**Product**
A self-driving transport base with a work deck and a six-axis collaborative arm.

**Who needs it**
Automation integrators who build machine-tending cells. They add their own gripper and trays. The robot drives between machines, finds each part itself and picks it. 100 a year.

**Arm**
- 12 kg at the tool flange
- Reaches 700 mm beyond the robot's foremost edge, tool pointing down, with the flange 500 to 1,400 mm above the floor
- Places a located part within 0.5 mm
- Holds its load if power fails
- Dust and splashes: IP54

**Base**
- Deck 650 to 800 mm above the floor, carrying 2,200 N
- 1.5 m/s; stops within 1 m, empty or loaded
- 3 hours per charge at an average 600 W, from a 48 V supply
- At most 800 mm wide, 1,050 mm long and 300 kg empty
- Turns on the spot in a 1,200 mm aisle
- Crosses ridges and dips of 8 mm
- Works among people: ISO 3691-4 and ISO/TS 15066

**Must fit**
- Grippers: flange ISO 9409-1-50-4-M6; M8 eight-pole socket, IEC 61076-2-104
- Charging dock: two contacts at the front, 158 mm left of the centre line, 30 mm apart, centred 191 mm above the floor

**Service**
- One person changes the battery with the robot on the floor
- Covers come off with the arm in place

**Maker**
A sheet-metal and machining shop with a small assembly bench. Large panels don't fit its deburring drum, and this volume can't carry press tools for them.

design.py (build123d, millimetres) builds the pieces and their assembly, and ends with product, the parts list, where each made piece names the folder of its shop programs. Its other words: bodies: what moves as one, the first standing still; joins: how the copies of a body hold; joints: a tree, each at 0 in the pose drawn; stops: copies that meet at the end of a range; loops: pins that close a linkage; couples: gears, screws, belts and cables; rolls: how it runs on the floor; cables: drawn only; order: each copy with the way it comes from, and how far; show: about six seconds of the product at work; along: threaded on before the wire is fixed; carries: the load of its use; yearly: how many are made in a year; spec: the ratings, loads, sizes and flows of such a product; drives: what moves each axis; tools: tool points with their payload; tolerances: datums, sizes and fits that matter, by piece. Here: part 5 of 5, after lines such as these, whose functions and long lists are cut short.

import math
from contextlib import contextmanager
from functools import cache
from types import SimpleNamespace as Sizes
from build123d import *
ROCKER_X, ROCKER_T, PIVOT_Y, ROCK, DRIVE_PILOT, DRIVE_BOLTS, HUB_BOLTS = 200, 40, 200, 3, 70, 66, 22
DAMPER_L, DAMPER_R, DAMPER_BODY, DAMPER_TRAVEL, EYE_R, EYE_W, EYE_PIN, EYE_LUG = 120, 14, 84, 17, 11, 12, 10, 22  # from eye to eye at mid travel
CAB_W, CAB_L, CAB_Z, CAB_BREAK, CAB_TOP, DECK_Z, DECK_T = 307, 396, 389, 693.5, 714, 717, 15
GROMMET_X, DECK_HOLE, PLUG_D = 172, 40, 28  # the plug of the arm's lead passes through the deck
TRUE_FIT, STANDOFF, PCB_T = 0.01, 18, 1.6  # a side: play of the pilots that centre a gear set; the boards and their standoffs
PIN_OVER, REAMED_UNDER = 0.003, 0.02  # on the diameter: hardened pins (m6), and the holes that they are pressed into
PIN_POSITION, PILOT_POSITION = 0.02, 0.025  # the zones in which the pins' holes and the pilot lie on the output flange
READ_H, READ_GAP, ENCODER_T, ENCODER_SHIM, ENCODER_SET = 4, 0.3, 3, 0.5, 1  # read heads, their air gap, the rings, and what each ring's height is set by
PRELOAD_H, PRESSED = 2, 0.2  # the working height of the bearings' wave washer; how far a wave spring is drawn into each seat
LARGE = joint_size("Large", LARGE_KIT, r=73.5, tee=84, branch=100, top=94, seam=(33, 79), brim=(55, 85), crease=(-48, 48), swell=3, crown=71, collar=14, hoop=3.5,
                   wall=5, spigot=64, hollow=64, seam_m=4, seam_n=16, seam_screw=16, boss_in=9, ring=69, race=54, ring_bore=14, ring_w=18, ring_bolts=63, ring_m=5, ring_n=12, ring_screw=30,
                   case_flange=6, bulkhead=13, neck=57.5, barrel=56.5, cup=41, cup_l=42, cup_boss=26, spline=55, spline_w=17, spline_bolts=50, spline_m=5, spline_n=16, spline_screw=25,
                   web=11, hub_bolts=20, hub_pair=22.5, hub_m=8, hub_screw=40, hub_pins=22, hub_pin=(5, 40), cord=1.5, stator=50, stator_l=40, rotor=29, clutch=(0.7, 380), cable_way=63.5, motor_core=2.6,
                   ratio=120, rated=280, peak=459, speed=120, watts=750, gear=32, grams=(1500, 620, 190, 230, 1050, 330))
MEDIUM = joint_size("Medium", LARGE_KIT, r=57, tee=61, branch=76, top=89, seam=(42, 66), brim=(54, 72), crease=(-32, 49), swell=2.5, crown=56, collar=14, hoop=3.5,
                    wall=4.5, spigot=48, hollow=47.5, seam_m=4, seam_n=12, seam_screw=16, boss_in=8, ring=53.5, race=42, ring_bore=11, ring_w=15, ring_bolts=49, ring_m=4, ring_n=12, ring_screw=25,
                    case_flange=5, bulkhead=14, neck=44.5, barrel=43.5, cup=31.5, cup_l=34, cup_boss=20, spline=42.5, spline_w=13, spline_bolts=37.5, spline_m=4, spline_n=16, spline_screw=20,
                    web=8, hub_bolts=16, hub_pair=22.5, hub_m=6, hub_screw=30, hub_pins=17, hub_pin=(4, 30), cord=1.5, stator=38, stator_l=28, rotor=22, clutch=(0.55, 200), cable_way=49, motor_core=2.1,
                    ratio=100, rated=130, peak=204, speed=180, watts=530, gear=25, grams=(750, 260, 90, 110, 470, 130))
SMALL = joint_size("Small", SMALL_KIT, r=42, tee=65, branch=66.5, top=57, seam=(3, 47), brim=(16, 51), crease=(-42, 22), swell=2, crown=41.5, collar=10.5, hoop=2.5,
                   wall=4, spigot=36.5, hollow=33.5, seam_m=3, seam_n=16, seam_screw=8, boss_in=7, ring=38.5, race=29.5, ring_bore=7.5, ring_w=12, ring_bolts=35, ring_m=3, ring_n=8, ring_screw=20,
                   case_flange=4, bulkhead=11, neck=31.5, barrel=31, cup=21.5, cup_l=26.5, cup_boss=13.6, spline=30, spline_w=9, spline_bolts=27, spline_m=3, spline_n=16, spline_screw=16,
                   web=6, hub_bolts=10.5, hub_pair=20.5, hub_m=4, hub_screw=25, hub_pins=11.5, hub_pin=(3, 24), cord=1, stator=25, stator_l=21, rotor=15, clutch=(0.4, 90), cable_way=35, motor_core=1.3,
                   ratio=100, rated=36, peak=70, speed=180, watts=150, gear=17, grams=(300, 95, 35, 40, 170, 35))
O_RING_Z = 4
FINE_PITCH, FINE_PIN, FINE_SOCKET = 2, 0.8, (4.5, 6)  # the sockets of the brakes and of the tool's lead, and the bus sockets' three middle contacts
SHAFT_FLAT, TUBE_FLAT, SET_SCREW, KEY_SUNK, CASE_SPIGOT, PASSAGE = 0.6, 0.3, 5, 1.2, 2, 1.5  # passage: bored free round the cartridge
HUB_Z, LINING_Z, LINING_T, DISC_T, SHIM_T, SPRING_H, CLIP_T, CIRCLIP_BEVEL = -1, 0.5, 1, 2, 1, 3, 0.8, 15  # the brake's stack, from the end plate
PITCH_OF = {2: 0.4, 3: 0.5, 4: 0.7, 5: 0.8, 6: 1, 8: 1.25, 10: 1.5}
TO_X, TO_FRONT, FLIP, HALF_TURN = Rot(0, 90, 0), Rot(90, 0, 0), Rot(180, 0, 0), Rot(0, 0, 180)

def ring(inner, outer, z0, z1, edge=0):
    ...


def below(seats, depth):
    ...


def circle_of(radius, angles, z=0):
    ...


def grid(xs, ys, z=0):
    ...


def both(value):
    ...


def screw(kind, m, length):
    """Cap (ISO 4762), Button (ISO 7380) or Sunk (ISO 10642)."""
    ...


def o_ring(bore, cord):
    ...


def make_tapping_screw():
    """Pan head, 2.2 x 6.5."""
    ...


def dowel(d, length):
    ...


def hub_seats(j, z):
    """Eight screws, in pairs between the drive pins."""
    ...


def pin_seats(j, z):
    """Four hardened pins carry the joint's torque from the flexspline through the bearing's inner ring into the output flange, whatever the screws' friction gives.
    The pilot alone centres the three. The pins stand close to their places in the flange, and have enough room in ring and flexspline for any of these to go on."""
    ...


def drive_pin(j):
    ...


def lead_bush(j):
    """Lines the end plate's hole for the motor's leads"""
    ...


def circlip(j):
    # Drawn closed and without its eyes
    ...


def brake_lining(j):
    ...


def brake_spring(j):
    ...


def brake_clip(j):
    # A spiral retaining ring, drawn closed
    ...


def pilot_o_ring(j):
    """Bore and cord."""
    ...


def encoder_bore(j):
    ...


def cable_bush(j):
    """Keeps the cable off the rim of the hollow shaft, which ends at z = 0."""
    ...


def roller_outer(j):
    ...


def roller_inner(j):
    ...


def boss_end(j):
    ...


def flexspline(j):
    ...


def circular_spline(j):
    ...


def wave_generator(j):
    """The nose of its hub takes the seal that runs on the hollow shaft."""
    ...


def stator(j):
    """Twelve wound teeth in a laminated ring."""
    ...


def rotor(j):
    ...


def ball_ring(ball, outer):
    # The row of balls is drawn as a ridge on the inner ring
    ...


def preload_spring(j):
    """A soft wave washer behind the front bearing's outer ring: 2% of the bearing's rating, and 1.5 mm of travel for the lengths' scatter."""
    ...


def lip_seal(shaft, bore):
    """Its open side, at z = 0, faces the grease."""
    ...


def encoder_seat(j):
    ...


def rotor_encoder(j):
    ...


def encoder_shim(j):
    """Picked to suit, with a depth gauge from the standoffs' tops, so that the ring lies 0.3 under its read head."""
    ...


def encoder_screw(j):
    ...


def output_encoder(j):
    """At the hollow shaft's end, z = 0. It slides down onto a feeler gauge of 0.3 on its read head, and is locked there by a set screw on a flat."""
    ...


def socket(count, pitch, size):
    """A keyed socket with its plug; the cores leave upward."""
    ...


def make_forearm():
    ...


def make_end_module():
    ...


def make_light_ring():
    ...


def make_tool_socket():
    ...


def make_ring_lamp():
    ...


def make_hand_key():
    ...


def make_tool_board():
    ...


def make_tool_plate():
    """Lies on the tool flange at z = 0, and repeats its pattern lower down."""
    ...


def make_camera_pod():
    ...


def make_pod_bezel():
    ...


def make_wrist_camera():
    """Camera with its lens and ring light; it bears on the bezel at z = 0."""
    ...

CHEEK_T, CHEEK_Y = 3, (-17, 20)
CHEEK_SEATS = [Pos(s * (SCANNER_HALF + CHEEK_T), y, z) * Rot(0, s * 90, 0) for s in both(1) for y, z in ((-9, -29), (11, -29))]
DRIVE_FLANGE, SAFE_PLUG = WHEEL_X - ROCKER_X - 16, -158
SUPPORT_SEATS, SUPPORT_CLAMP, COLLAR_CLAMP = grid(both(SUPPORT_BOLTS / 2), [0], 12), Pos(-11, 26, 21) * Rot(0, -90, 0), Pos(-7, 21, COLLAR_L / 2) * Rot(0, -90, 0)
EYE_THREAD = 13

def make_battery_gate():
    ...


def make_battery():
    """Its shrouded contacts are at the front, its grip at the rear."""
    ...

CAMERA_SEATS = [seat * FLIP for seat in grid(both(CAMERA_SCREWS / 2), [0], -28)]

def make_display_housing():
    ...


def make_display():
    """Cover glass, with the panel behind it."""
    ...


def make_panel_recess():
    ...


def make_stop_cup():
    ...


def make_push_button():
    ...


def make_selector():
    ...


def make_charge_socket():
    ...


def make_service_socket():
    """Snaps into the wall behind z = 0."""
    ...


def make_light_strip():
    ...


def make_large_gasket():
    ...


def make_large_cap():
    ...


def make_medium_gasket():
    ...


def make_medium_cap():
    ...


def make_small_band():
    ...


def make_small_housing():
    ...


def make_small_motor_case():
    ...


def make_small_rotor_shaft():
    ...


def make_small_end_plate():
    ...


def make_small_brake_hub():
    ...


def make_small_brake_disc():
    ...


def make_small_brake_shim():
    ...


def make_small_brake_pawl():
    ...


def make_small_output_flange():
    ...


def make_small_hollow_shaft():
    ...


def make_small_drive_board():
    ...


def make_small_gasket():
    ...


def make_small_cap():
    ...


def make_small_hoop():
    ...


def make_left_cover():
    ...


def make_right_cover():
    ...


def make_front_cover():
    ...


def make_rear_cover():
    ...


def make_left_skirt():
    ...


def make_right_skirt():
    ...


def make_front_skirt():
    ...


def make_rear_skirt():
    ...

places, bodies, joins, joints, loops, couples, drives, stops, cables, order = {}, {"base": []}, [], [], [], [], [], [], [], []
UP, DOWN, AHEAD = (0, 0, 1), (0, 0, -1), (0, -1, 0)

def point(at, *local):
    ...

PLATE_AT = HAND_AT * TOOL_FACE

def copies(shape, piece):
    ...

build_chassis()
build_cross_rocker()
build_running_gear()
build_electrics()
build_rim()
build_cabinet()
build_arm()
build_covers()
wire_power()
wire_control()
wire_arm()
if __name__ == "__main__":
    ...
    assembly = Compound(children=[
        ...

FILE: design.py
        *copies(make_small_hoop(), "Small tube hoop"),  # Small tube hoop
        *copies(make_forearm(), "Forearm"),  # Forearm
        *copies(dowel(3, 8), "Dowel 3x8"),  # Dowel 3x8
        *copies(screw("Sunk", 3, 8), "Sunk screw M3x8"),  # Sunk screw M3x8
        *copies(make_small_band(), "Small band"),  # Small band
        *copies(make_small_housing(), "Small housing"),  # Small housing
        *copies(make_small_motor_case(), "Small motor case"),  # Small motor case
        *copies(ball_ring(SMALL.ball, False), "Small ball bearing inner"),  # Small ball bearing inner
        *copies(ball_ring(SMALL.ball, True), "Small ball bearing outer"),  # Small ball bearing outer
        *copies(stator(SMALL), "Small stator"),  # Small stator
        *copies(make_small_rotor_shaft(), "Small rotor shaft"),  # Small rotor shaft
        *copies(rotor(SMALL), "Small rotor"),  # Small rotor
        *copies(preload_spring(SMALL), "Small preload spring"),  # Small preload spring
        *copies(make_small_end_plate(), "Small end plate"),  # Small end plate
        *copies(lead_bush(SMALL), "Small lead bush"),  # Small lead bush
        *copies(circlip(SMALL), "Small circlip"),  # Small circlip
        *copies(lip_seal(SMALL.ball[0], SMALL.seal), "Small lip seal"),  # Small lip seal
        *copies(wave_generator(SMALL), "Small wave generator"),  # Small wave generator
        *copies(lip_seal(2 * SMALL.tube[1], SMALL.tube_seal), "Small tube seal"),  # Small tube seal
        *copies(circular_spline(SMALL), "Small circular spline"),  # Small circular spline
        *copies(screw("Cap", 3, 16), "Cap screw M3x16"),  # Cap screw M3x16
        *copies(make_small_brake_hub(), "Small brake hub"),  # Small brake hub
        *copies(brake_lining(SMALL), "Small brake lining"),  # Small brake lining
        *copies(make_small_brake_disc(), "Small brake disc"),  # Small brake disc
        *copies(make_small_brake_shim(), "Small brake shim"),  # Small brake shim
        *copies(brake_spring(SMALL), "Small brake spring"),  # Small brake spring
        *copies(brake_clip(SMALL), "Small brake clip"),  # Small brake clip
        *copies(encoder_shim(SMALL), "Small encoder shim"),  # Small encoder shim
        *copies(rotor_encoder(SMALL), "Small rotor encoder"),  # Small rotor encoder
        *copies(ball_ring(SMALL.tube_ball, False), "Small tube bearing inner"),  # Small tube bearing inner
        *copies(ball_ring(SMALL.tube_ball, True), "Small tube bearing outer"),  # Small tube bearing outer
        *copies(flexspline(SMALL), "Small flexspline"),  # Small flexspline
        *copies(roller_outer(SMALL), "Small roller bearing outer"),  # Small roller bearing outer
        *copies(roller_inner(SMALL), "Small roller bearing inner"),  # Small roller bearing inner
        *copies(make_small_brake_pawl(), "Small brake pawl"),  # Small brake pawl
        *copies(screw("Cap", 3, 20), "Cap screw M3x20"),  # Cap screw M3x20
        *copies(make_small_output_flange(), "Small output flange"),  # Small output flange
        *copies(drive_pin(SMALL), "Small drive pin"),  # Small drive pin
        *copies(o_ring(*pilot_o_ring(SMALL)), "Small O-ring"),  # Small O-ring
        *copies(make_small_hollow_shaft(), "Small hollow shaft"),  # Small hollow shaft
        *copies(cable_bush(SMALL), "Small cable bush"),  # Small cable bush
        *copies(make_small_drive_board(), "Small drive board"),  # Small drive board
        *copies(socket(4, SMALL.pitch, SMALL.socket), "Bus socket"),  # Bus socket
        *copies(socket(3, SMALL.pitch, SMALL.socket), "Small motor socket"),  # Small motor socket
        *copies(output_encoder(SMALL), "Small output encoder"),  # Small output encoder
        *copies(make_small_hoop(), "Small hoop"),  # Small hoop
        *copies(make_end_module(), "End module"),  # End module
        *copies(make_ring_lamp(), "Ring lamp"),  # Ring lamp
        *copies(make_light_ring(), "Light ring"),  # Light ring
        *copies(screw("Cap", 2, 8), "Cap screw M2x8"),  # Cap screw M2x8
        *copies(make_hand_key(), "Hand key"),  # Hand key
        *copies(make_tool_board(), "Tool board"),  # Tool board
        *copies(socket(4, FINE_PITCH, FINE_SOCKET), "Tool lead socket"),  # Tool lead socket
        *copies(make_tool_socket(), "Tool socket"),  # Tool socket
        *copies(dowel(6, 10), "Dowel 6x10"),  # Dowel 6x10
        *copies(make_tool_plate(), "Tool plate"),  # Tool plate
        *copies(screw("Cap", 6, 12), "Cap screw M6x12"),  # Cap screw M6x12
        *copies(make_camera_pod(), "Camera pod"),  # Camera pod
        *copies(ring(1.5, 2, -4, 0), "Insert M3"),  # Insert M3
        *copies(make_tapping_screw(), "Tapping screw"),  # Tapping screw
        *copies(make_wrist_camera(), "Wrist camera"),  # Wrist camera
        *copies(make_pod_bezel(), "Pod bezel"),  # Pod bezel
        *copies(screw("Cap", 3, 10), "Cap screw M3x10"),  # Cap screw M3x10
        *copies(make_large_gasket(), "Large gasket"),  # Large gasket
        *copies(make_large_cap(), "Large cap"),  # Large cap
        *copies(make_medium_gasket(), "Medium gasket"),  # Medium gasket
        *copies(make_medium_cap(), "Medium cap"),  # Medium cap
        *copies(make_small_gasket(), "Small gasket"),  # Small gasket
        *copies(make_small_cap(), "Small cap"),  # Small cap
        *copies(make_battery(), "Battery"),  # Battery
        *copies(make_battery_gate(), "Battery gate"),  # Battery gate
        *copies(make_light_strip(), "Light strip"),  # Light strip
        *copies(make_left_cover(), "Left cover"),  # Left cover
        *copies(make_stop_cup(), "Stop cup"),  # Stop cup
        *copies(make_panel_recess(), "Panel recess"),  # Panel recess
        *copies(make_selector(), "Selector"),  # Selector
        *copies(make_push_button(), "Push button"),  # Push button
        *copies(make_service_socket(), "Service socket"),  # Service socket
        *copies(make_right_cover(), "Right cover"),  # Right cover
        *copies(make_display_housing(), "Display housing"),  # Display housing
        *copies(ring(2, 2.5, -6, 0), "Insert M4"),  # Insert M4
        *copies(make_display(), "Display"),  # Display
        *copies(make_front_cover(), "Front cover"),  # Front cover
        *copies(make_rear_cover(), "Rear cover"),  # Rear cover
        *copies(make_left_skirt(), "Left skirt"),  # Left skirt
        *copies(make_charge_socket(), "Charge socket"),  # Charge socket
        *copies(make_right_skirt(), "Right skirt"),  # Right skirt
        *copies(make_front_skirt(), "Front skirt"),  # Front skirt
        *copies(make_rear_skirt(), "Rear skirt"),  # Rear skirt
        *copies(screw("Button", 5, 8), "Button screw M5x8"),  # Button screw M5x8
    ])

WHITE, RED, BLACK, GREY, DARK, PALE = "#f2f3f3 paint", "#c81e2b paint", "#1c1d20 paint", "#76777b paint", "#3a3c42 plastic", "#cfd6dc paint"
STEEL, SHEET_STEEL, ALU, CAST = "mild steel S235", "steel DC01", "aluminium 6061-T6", "aluminium A356"


def made(material, finish, *names, **words):
    return {name: {"folder": name.lower().replace(" ", "_"), "material": material, "finish": finish} | words for name in names}


def bought(name, what, finish, material, grams, *threads, **words):
    return {name: {"bought": what, "finish": finish, "material": material, "grams": grams} | words | ({"threads": sum(threads, [])} if threads else {})}


def springy(name, what):
    return {name: {"bought": what, "finish": "blackened steel", "material": "spring steel", "flexible": True}}


def threads(m, seats, depth, male=False, pitch=None):
    return [{"male": male, "d": m, "pitch": pitch or PITCH_OF[m], "from": point(seat, 0, 0, 0), "to": point(seat, 0, 0, -depth)} for seat in seats]


def castor_joints(kind):
    return [joint["name"] for joint in joints if joint["name"].endswith(kind)]


def sized(*names):
    return [f"{j.name} {name}" for name in names for j in (LARGE, MEDIUM, SMALL)]


def kitted(*names):
    return [f"{j.kit} {name}" for name in names for j in (LARGE, SMALL)]


def flange_tolerances(j):
    """The pilot and the drive pins' holes are held close to each other. Datums: the face that bears on the inner ring, the pilot, and the first of those holes."""
    pilot = point(Rot(0, 0, 45), j.ring_bore - TRUE_FIT, 0, (O_RING_Z + j.pilot_z) / 2)
    pins = [point(seat * Rot(0, 0, 45), (j.hub_pin[0] - REAMED_UNDER) / 2, 0, 0) for seat in pin_seats(j, -j.web / 2)]
    return {"general": "ISO 2768-mK", "datums": [[j.race - 3, 0, 0], pilot, pins[0]],
            "features": [{"at": pilot, "size": "h6", "position": PILOT_POSITION}] + [{"at": at, "size": "H7", "position": PIN_POSITION} for at in pins]}


def joint_units(j):
    size, (rollers, cup, spline, wave, coils, magnets) = j.name + " ", (j.grams[0], j.grams[2], j.grams[1], j.grams[3], *j.grams[4:])
    reducer, motor = f"strain wave reducer set, size {j.gear}, {j.ratio}:1", f"frameless servo motor {2 * j.stator} mm, 48 V {j.watts} W"
    roller = f"crossed roller bearing {2 * j.ring_bore:g} x {2 * j.ring:g} x {j.ring_w}, sealed"
    spring = f"wave spring for a shaft of {2 * j.hub:g}, three turns of strip {j.clutch[0]:g} thick, 6 high when free, {j.clutch[1]} N at {SPRING_H}"
    return (bought(size + "roller bearing outer", roller, "steel", "bearing steel 100Cr6", round(0.45 * rollers)) | bought(size + "roller bearing inner", roller, "steel", "bearing steel 100Cr6", round(0.55 * rollers))
            | bought(size + "flexspline", reducer, "steel", "alloy steel 42CrMo4", cup, threads(j.hub_m, [seat * FLIP for seat in hub_seats(j, j.ring_w)], boss_end(j) - j.ring_w))
            | bought(size + "circular spline", reducer, "blackened steel", "ductile iron", spline) | bought(size + "wave generator", reducer, "steel", "bearing steel 100Cr6", wave)
            | bought(size + "stator", motor, "copper", "electrical steel M270-35A", coils) | bought(size + "rotor", motor, "nickel", "steel C45", magnets)
            | bought(size + "drive pin", "hardened dowel pin ISO 8734, {} x {}".format(*j.hub_pin), "steel", "bearing steel 100Cr6", round(j.hub_pin[0] ** 2 * j.hub_pin[1] / 162, 1))
            | springy(size + "brake spring", spring) | {size + "O-ring": {"bought": "ORING {:g}x{:g}".format(*pilot_o_ring(j))}})


def kit_units(j):
    kit, small = j.kit + " ", j is SMALL
    ball, thin = "BEARING " + ("6803" if small else "6805"), "sealed thin ball bearing {}, {} x {} x {}".format("6701" if small else "6703", *j.tube_ball)
    return (bought(kit + "lip seal", f"radial shaft seal {j.ball[0]} x {j.seal} x 4", "black rubber", "rubber NBR", 2)
            | bought(kit + "tube seal", f"radial shaft seal {2 * j.tube[1]:g} x {j.tube_seal} x 4", "black rubber", "rubber NBR", 1.5)
            | bought(kit + "tube bearing inner", thin, "steel", "bearing steel 100Cr6", 1.5 if small else 2) | bought(kit + "tube bearing outer", thin, "steel", "bearing steel 100Cr6", 1.5 if small else 2)
            | bought(kit + "rotor encoder", f"magnetic encoder ring, bore {2 * encoder_seat(j):g}", "blackened steel", "stainless steel 430", 6 if small else 9)
            | bought(kit + "output encoder", f"absolute magnetic encoder ring, 20 bit, bore {2 * encoder_bore(j):g}", "blackened steel", "stainless steel 430", 10 if small else 15,
                     threads(2, [encoder_screw(j)], SET_SCREW))
            | bought(kit + "encoder shim", f"shim washer {2 * encoder_seat(j):g} x {2 * j.encoder - 2:g} x {ENCODER_SHIM}, from a set of 0.1 to 0.9", "steel", "spring steel", 0.6 if small else 1.1)
            | bought(kit + "brake lining", f"friction washer {2 * j.hub:g} x {2 * j.root - 1} x {LINING_T}, friction 0.35 on steel", "#6b5a43 plastic", "phenolic laminate", 0.4 if small else 0.9)
            | springy(kit + "brake clip", f"spiral retaining ring for a shaft of {2 * j.hub:g}") | springy(kit + "circlip", f"bevelled circlip for a bore of {j.ball[1]}")
            | springy(kit + "preload spring", f"wave washer for a bearing of {j.ball[1]}, strip {j.preload[0]:g} thick, 3.5 high when free, {j.preload[1]} N at {PRELOAD_H}")
            | bought(kit + "cable bush", f"cable bush for a bore of {2 * j.tube[0]:g}", "black rubber", "rubber EPDM", 0.3)
            | bought(kit + "lead bush", f"cable bush for a hole of {j.lead_hole:g}", "black rubber", "rubber EPDM", 0.2)
            | bought(kit + "motor socket", f"keyed socket and plug, three poles, 48 V {15 if small else 45} A", "white plastic", "PA6-GF30 V0", 1.5 if small else 4)
            | {kit + "ball bearing inner": {"bought": ball}, kit + "ball bearing outer": {"bought": ball}})


BARREL = threads(22, [Location()], 14, True, 1)
STANDARDS = {"Cap": "ISO4762", "Button": "ISO7380", "Sunk": "ISO10642"}
STOP, CASTOR, GEARMOTOR = "emergency stop button 22 mm, two normally closed contacts, 24 V 3 A", "swivel castor 100 mm, polyurethane, 200 kg", "brushless servo motor 48 V 400 W, geared 20:1, with brake, encoder and a sine and cosine safety encoder"
DAMPER = f"hydraulic damper with lock valve, {DAMPER_L} between its eyes, stroke {2 * DAMPER_TRAVEL}, holds 5 kN without current, valve 24 V 6 W"
BRAKE_SOLENOID = "push solenoid 22 x 12 x 15 with return spring, stroke 3 mm, coil 65 ohm, 48 V for 0.1 s, then 1 W"
TYRE = "polyurethane tyre 200 x 50 on a flanged steel rim, six bolts"
DEPTH_CAMERA, SCANNER = "stereo depth camera 90 x 25 x 25, USB 5 V 3 W", "safety laser scanner 275 degrees, 24 V 4 W"

pieces = (

    made(STEEL, BLACK, "Floor plate", "Bay wall", "Gusset", "Rear gusset", "Pivot wall", "Cross wall", "Front post plate", "Post plate", "Screw lug", "Damper lug", "Load post", "Rear load post", "Shelf plate", "Top ring")
    | made(STEEL, BLACK, "Sole plate", "Crown plate", "Corner post", "Brace")
    | made(SHEET_STEEL, RED, "Front skirt", "Front cover", "Rear skirt", "Rear cover")
    | made(SHEET_STEEL, WHITE, "Left skirt", "Right skirt", "Left cover", "Right cover", "Front panel", "Rear panel", "Side panel")
    | made(SHEET_STEEL, BLACK, "Side rim", "End rim")
    | made(SHEET_STEEL, "zinc steel", "Battery tray", "Battery strap", "Fan bracket", "Scanner bracket")
    | made(STEEL, "zinc steel", "Castor pad", "Battery gate")
    | made(ALU, BLACK, "Load plate", "Deck", "Tool plate")
    | made(ALU, "aluminium", "Rocker", "Cross rocker", "Wheel hub", "Left electronics plate", "Right electronics plate", "Foot", "Gland plate", *sized("motor case", "end plate"))
    | made("aluminium 7075-T6", "aluminium", *sized("output flange"))
    | made(ALU, GREY, "Forearm") | made(ALU, PALE, "End module")
    | made(CAST, GREY, "Upper arm", *sized("housing")) | made(CAST, "#9a9ca0 paint", "Elbow bend")
    | made("hardened shaft steel", "steel", "Pivot shaft", "Stub axle")
    | made("alloy steel 42CrMo4", "steel", *sized("rotor shaft", "hollow shaft"), *kitted("brake hub", "brake disc", "brake pawl"), "Pawl pin") | made("spring steel", "steel", *kitted("brake shim"))
    | made("copper", "copper", "Charge strip") | made("brass C360", "brass", "Charge stud") | made("phenolic laminate", "#e4e2e6 paint", "Charge block")
    | made("acetal (POM)", "#e4e2e6 plastic", *sized("hoop"))
    | {f"{size} tube hoop": {"folder": f"{size.lower()}_hoop", "material": "acetal (POM)", "finish": "#76777b plastic"} for size in ("Large", "Medium", "Small")}
    | made("acetal (POM)", "black plastic", "Deck fixture", "Deck stop") | made("acrylic", "#34383c plastic", "Light ring")
    | made("PC-ABS", DARK, *sized("cap")) | made("PA12", "#e0301e paint", "Display housing") | made("PA12", RED, "Camera pocket")
    | made("PA12", BLACK, "Left rim corner", "Right rim corner") | made("PA12", PALE, "Camera pod", "Panel recess") | made("PA12", "#b4bab6 paint", "Pod bezel") | made("PA12", "#f5c400 paint", "Stop cup")
    | made("rubber EPDM", "black rubber", *sized("gasket", "band"))
    | made("FR4", "green", *sized("drive board"), "Tool board")
    | joint_units(LARGE) | joint_units(MEDIUM) | joint_units(SMALL) | kit_units(LARGE) | kit_units(SMALL)
    | bought("Read head", "magnetic encoder read head, 3.3 V, air gap 0.1 to 0.6", "black plastic", "PBT-GF30", 1)
    | bought("Brake solenoid", BRAKE_SOLENOID, "zinc steel", STEEL, 22) | bought("Brake plunger", BRAKE_SOLENOID, "steel", STEEL, 2.5)
    | bought("Bus socket", "keyed socket and plug, 48 V 15 A, 30 A peak, and three contacts of 3 A", "white plastic", "PA6-GF30 V0", 2)
    | bought("Power socket", "keyed socket and plug, 48 V 45 A, and three contacts of 3 A", "white plastic", "PA6-GF30 V0", 5)
    | bought("Coax coupler", "MMCX coupler 50 ohm on an insulating tab, with two plugs", "brass", "brass C360", 1.5)
    | bought("Brake socket", "keyed socket and plug, two poles, 48 V 2 A", "white plastic", "PA6-GF30 V0", 0.4)
    | bought("Tool lead socket", "keyed socket and plug, eight poles, 24 V 2 A", "white plastic", "PA6-GF30 V0", 0.8)
    | bought("Tool socket", "panel socket M8, eight poles, 30 V 1.5 A, sealed", "nickel", "brass C360", 6, threads(8, [Location()], 10, True, 0.5))
    | bought("Standoff", f"hexagon standoff M3 x {STANDOFF}, male and female", "brass", "brass C360", 3, threads(3, [Location()], 5, True), threads(3, [Pos(0, 0, STANDOFF)], 8))
    | bought("Gland", "cable gland M16 x 1.5", "black plastic", "PA6", 12, threads(16, [Location()], 8, True, 1.5))
    | bought("Ring lamp", "self-adhesive LED strip 3 mm wide, 24 V 1 W", "white plastic", "silicone", 1)
    | bought("Rivet nut", "blind rivet nut M6", "zinc steel", STEEL, 4, threads(6, [Location()], 14))
    | bought("Hand key", "sealed push button 7 mm, 24 V 50 mA", "#8c9296 plastic", "PC", 2)
    | bought("Wrist camera", "5 megapixel autofocus camera with ring light, 12 V 4 W, video and power on one MMCX socket (GMSL2)", "#4c5254 plastic", "PC", 70)
    | bought("Castor top", CASTOR, "zinc steel", STEEL, 450) | bought("Castor fork", CASTOR, "zinc steel", STEEL, 330) | bought("Castor wheel", CASTOR, "#23405e plastic", "PA6", 330)
    | bought("Gearmotor", GEARMOTOR, "black paint", ALU, 4600, threads(6, grid(both(DRIVE_BOLTS / 2), both(DRIVE_BOLTS / 2)), 16))
    | bought("Gearmotor output", GEARMOTOR, "steel", "alloy steel 42CrMo4", 560, threads(8, circle_of(HUB_BOLTS, 4, ROCKER_T / 2 + DRIVE_FLANGE), 14))
    | bought("Tyre", TYRE, "#b57a22 plastic", "TPU", 590) | bought("Tyre band", TYRE, "steel", STEEL, 920)
    | bought("Pivot bush", "flanged plain bush 30 x 34 x 16, steel lined with PTFE", "steel", STEEL, 30)
    | bought("Damper", DAMPER, "black paint", STEEL, 380) | bought("Damper rod", DAMPER, "chrome", "steel C45", 85)
    | bought("Shoulder screw", f"shoulder screw ISO 7379, {EYE_PIN} x {EYE_W}, M8", "blackened steel", "alloy steel 42CrMo4", 22, threads(8, [Location()], EYE_THREAD, True))
    | bought("Shaft support", "flanged clamping shaft support SHF30", "aluminium", ALU, 150, threads(6, below([SUPPORT_CLAMP], 12), 10))
    | bought("Shaft collar", "slit clamp collar 30 x 54 x 15", "blackened steel", "steel C45", 165, threads(6, below([COLLAR_CLAMP], 8), 14))
    | bought("Battery socket", "blind-mate drawer socket, 60 V 120 A, with a charging contact of 20 A and four control contacts", "black plastic", "PBT-GF30 V0", 110)
    | bought("Cable lug", "angled ring lug 10 mm2, M5, tinned", "steel", "copper", 5)
    | bought("Battery", "lithium iron phosphate battery 48 V 40 Ah, with protection board, thermistor, remote switch input and a separate charging port", "#2a4f8a plastic", "ABS V0", 21000)
    | bought("Wheel drive", "two-axis servo drive 48 V 2 x 25 A, with brake outputs and safe torque off", "black paint", ALU, 800)
    | bought("Safety controller", "safety controller 24 V 6 W, two channels, with a speed and direction monitor for two encoders", "#f5c400 plastic", "PC-ABS V0", 400)
    | bought("Converter", "DC converter 48 V to 24 V 240 W", "aluminium", ALU, 550)
    | bought("Computer", "fanless navigation computer 24 V 45 W", "#4a4d52 paint", ALU, 1100)
    | bought("Router", "network switch and wireless unit 24 V 6 W, with two antenna sockets", "#30343a paint", ALU, 250)
    | bought("Inertial sensor", "inertial sensor, USB 5 V 0.5 W", "#d06a1e paint", ALU, 50)
    | bought("Fuse holder", "fuse block 58 V, with an 80 A main fuse and branch fuses of 50, 40, 40, 10 and 5 A", "black plastic", "PBT-GF30 V0", 90)
    | bought("Contactor", "two-pole safety contactor 48 V 100 A, coil 24 V", "black plastic", "PBT-GF30 V0", 250)
    | bought("Arm contactor", "two safety contactors in series, 48 V 60 A, with mirror contacts, coils 24 V", "black plastic", "PBT-GF30 V0", 420)
    | bought("Charge relay", "charging relay 48 V 50 A, coil 24 V", "black plastic", "PBT-GF30 V0", 90)
    | bought("Socket relay", "charging relay 58 V 20 A, coil 24 V", "black plastic", "PBT-GF30 V0", 70)
    | bought("Socket fuse", "fuse holder 58 V, with a 15 A fuse", "black plastic", "PBT-GF30 V0", 30)
    | bought("Antenna", "self-adhesive antenna 28 x 10, 2.4 and 5 GHz, with its coaxial lead", "black plastic", "PBT-GF30", 1)
    | bought("Earth lug", "insulated ring lug M4", "#c8401e plastic", "copper", 1) | bought("Washer M10", "washer ISO 7092, M10", "zinc steel", STEEL, 2)
    | bought("Terminal rail", "rail with terminal blocks, 60 V 57 A", "#9a9da0 plastic", "PA6 V0", 350)
    | bought("Brake resistor", "brake chopper with resistor, 56 V 100 W", "aluminium", ALU, 450)
    | bought("Arm controller", "arm controller 22 to 60 V DC, 1500 W, output limited to 31 A, with a separate logic supply of 200 W, a coaxial camera input, 16 inputs and 16 outputs", "#55585e paint", SHEET_STEEL, 14000)
    | bought("Scanner", SCANNER, "#17181b paint", ALU, 550, threads(5, below(CHEEK_SEATS, CHEEK_T), 8)) | bought("Scanner base", SCANNER, "#f2cf12 paint", ALU, 120)
    | bought("Depth camera", DEPTH_CAMERA, "aluminium", ALU, 70, threads(3, below(CAMERA_SEATS, 3), 5)) | bought("Depth camera window", DEPTH_CAMERA, "black plastic", "PC", 2)
    | bought("Display", "8 inch display with cover glass, 24 V 6 W", "#0b0c0d plastic", "glass", 380)
    | bought("Stop button", STOP, "#f5c400 plastic", "PA6", 45, BARREL) | bought("Stop head", STOP, "#d8281c plastic", "PA6", 12)
    | bought("Push button", "illuminated push button 22 mm, 24 V 3 A", "#2f6ea8 plastic", "PA6", 25, BARREL)
    | bought("Selector", "selector switch 22 mm, 24 V 3 A", "black plastic", "PA6", 35, BARREL)
    | bought("Main switch", "rotary on and off switch 22 mm, 24 V 10 A", "#2b2d33 plastic", "PA6", 90, BARREL)
    | bought("Panel socket", "panel socket 22 mm, 24 V and data", "#30343c plastic", "PA6", 20, BARREL)
    | bought("Charge socket", "finger-safe charging socket 22 mm, 58 V 15 A, with pilot contacts that make last and break first", "stainless steel", "stainless steel 304", 45, BARREL, inside="black plastic")
    | bought("Service socket", "snap-in USB socket, 5 V 0.5 A", "black plastic", "PA6", 4)
    | bought("Panel nut", "panel nut M22 x 1", "black plastic", "PA6", 2, threads(22, [Pos(0, 0, 5)], 5, False, 1))
    | bought("Blanking plug", "blanking plug 22 mm", "black plastic", "PA6", 4, BARREL)
    | bought("Speaker", "speaker 28 mm, 8 ohm 2 W", "black plastic", "ABS", 7)
    | bought("Light strip", "self-adhesive LED strip 400 mm, 24 V 5 W", "white plastic", "PC", 15)
    | bought("Fan", "fan 92 mm, 24 V 3 W", "black plastic", "PBT-GF30", 95)
    | bought("Filter mat", "filter mat 110 x 110 x 8", "#e8e8e8 plastic", "foam", 4)
    | bought("Deck grommet", f"slit cable grommet, hole {DECK_HOLE}, plate {DECK_T}", "black rubber", "rubber EPDM", 22) | bought("Shelf grommet", "cable grommet, hole 25, plate 4", "black rubber", "rubber EPDM", 3)
    | {name: {"bought": what} for name, what in (("Set screw", f"ISO4026 M2x{SET_SCREW}"), ("Tapping screw", "TAPPING 2.2x6.5"), ("Washer M6", "ISO7089 M6"), ("Insert M3", "INSERT M3x4"), ("Insert M4", "INSERT M4x6"))}
    | {name: {"bought": "ISO2338 " + name.split()[1]} for name in places if name.startswith("Dowel")}
    | {name: {"bought": f"{STANDARDS[name.split()[0]]} {name.split()[2]}", "finish": "zinc steel"} for name in places if " screw " in name})

product = {
    "name": "Mobile manipulator with a six-axis collaborative arm",
    "yearly": 100,
    "pieces": pieces, "bodies": bodies, "joins": joins, "joints": joints, "loops": loops, "couples": couples, "drives": drives, "stops": stops, "order": order,
    "tools": [{"on": "End module-1", "at": point(PLATE_AT, 0, 0, 0), "payload_kg": 12}],
    "rolls": {"along": AHEAD, "wheels": [["left wheel", "Tyre-1"], ["right wheel", "Tyre-2"]]},
    "carries": [{"on": ["Deck-1"], "newtons": 2200}],
    # 48 V, 80 A, from the battery by its drawer socket; the main switch turns its output on. Branches of the fuse block: 40 A to the arm's motors and the brake chopper by the arm contactor,
    #   5 A past that contactor to the arm controller's logic, 10 A to the converter, 50 A to the wheel drive by the contactor, 40 A from the charging strips by the charge relay.
    # 58 V, 15 A, from the charge socket by the socket relay and the socket fuse to the battery's charging port, apart from the bus. The charger's 24 V pilot pulls that relay in,
    #   so the socket is dead without a charger, and a flat battery wakes. A second pilot contact tells the safety controller, which keeps the wheels' torque off.
    # 24 V, 10 A, from the converter: safety controller, computer and router; from these the scanners, display, light strips, fan, the coils and the dampers' valves.
    # 5 V, 3 A, from the computer's USB ports: both depth cameras, the inertial sensor and the service socket. Its audio outputs drive the speakers. The router has a lead to each antenna.
    # 48 V, 31 A at most, from the arm controller, which shares this among the axes: with the field bus from board to board through the hollow shafts to the last joint.
    #   Cores of 4 mm2 and sockets of 45 A as far as the elbow; its board has a 15 A fuse for the wrists' cores of 1.5 mm2. The bus is terminated in the controller and on the tool board.
    # 48 V, 2 A, from the arm controller's logic supply by the blue core: the converters of all joint boards and of the tool board. Controller, encoders, camera and gripper so stay alive in a safety stop.
    # Each joint's board drives its motor (26, 17 and 6 A at the peak) and its brake solenoid (0.75 A to pull in) from the motors' 48 V, and reads both encoders by its two read heads.
    # 12 V, 0.4 A, from that logic supply to the wrist camera, on the coaxial cable that brings back its video. It is coupled at every joint.
    # The tool board makes 24 V, 1 A for the gripper's socket and the lamp under the light ring, gives that socket three inputs and three outputs, and reads both keys.
    # The wheel drive feeds each wheel's motor, brake and encoder by one cable, and takes its set points from the computer.
    #   A second cable takes each wheel's safety encoder to the safety controller, which switches the scanners' fields by speed and direction (1 m at 1.5 m/s), and trips on overspeed.
    # Four stop buttons, both scanners and the selectors go to the safety controller, those in the cabinet by the terminal rail.
    #   Its outputs take the torque off the wheel drive, stop the arm's motion, and drop the contactors of wheels and arm; all brakes close without current.
    #   It holds the dampers' valves open while the wheels turn, shuts them at standstill, and only then closes the arm contactor.
    "cables": cables,
    "tolerances": {j.name + " output flange": flange_tolerances(j) for j in (LARGE, MEDIUM, SMALL)},
    "show": [{"move": {"roll": 60} | {name: 90 for name in castor_joints("swivel")}, "seconds": 0.4},
             {"move": {"roll": 400} | {name: 390 for name in castor_joints("castor")}, "seconds": 1},
             {"move": {"J1": -70, "J2": 75, "J3": -45, "J4": 55, "J5": 19, "J6": 60}, "seconds": 1.5},
             {"move": {"J2": 95, "J3": -40, "J4": 30}, "seconds": 0.7},
             {"move": {"J1": 200, "J2": 50, "J3": -20, "J4": 55, "J5": -30, "J6": -70}, "seconds": 2.4},
             {"move": {"J1": 0, "J2": 0, "J3": 0, "J4": 0, "J5": 0, "J6": 0}, "seconds": 1.8}],
    "spec": {"grams": 230000, "volts": 48, "watts": 600, "run_hours": 3},
}
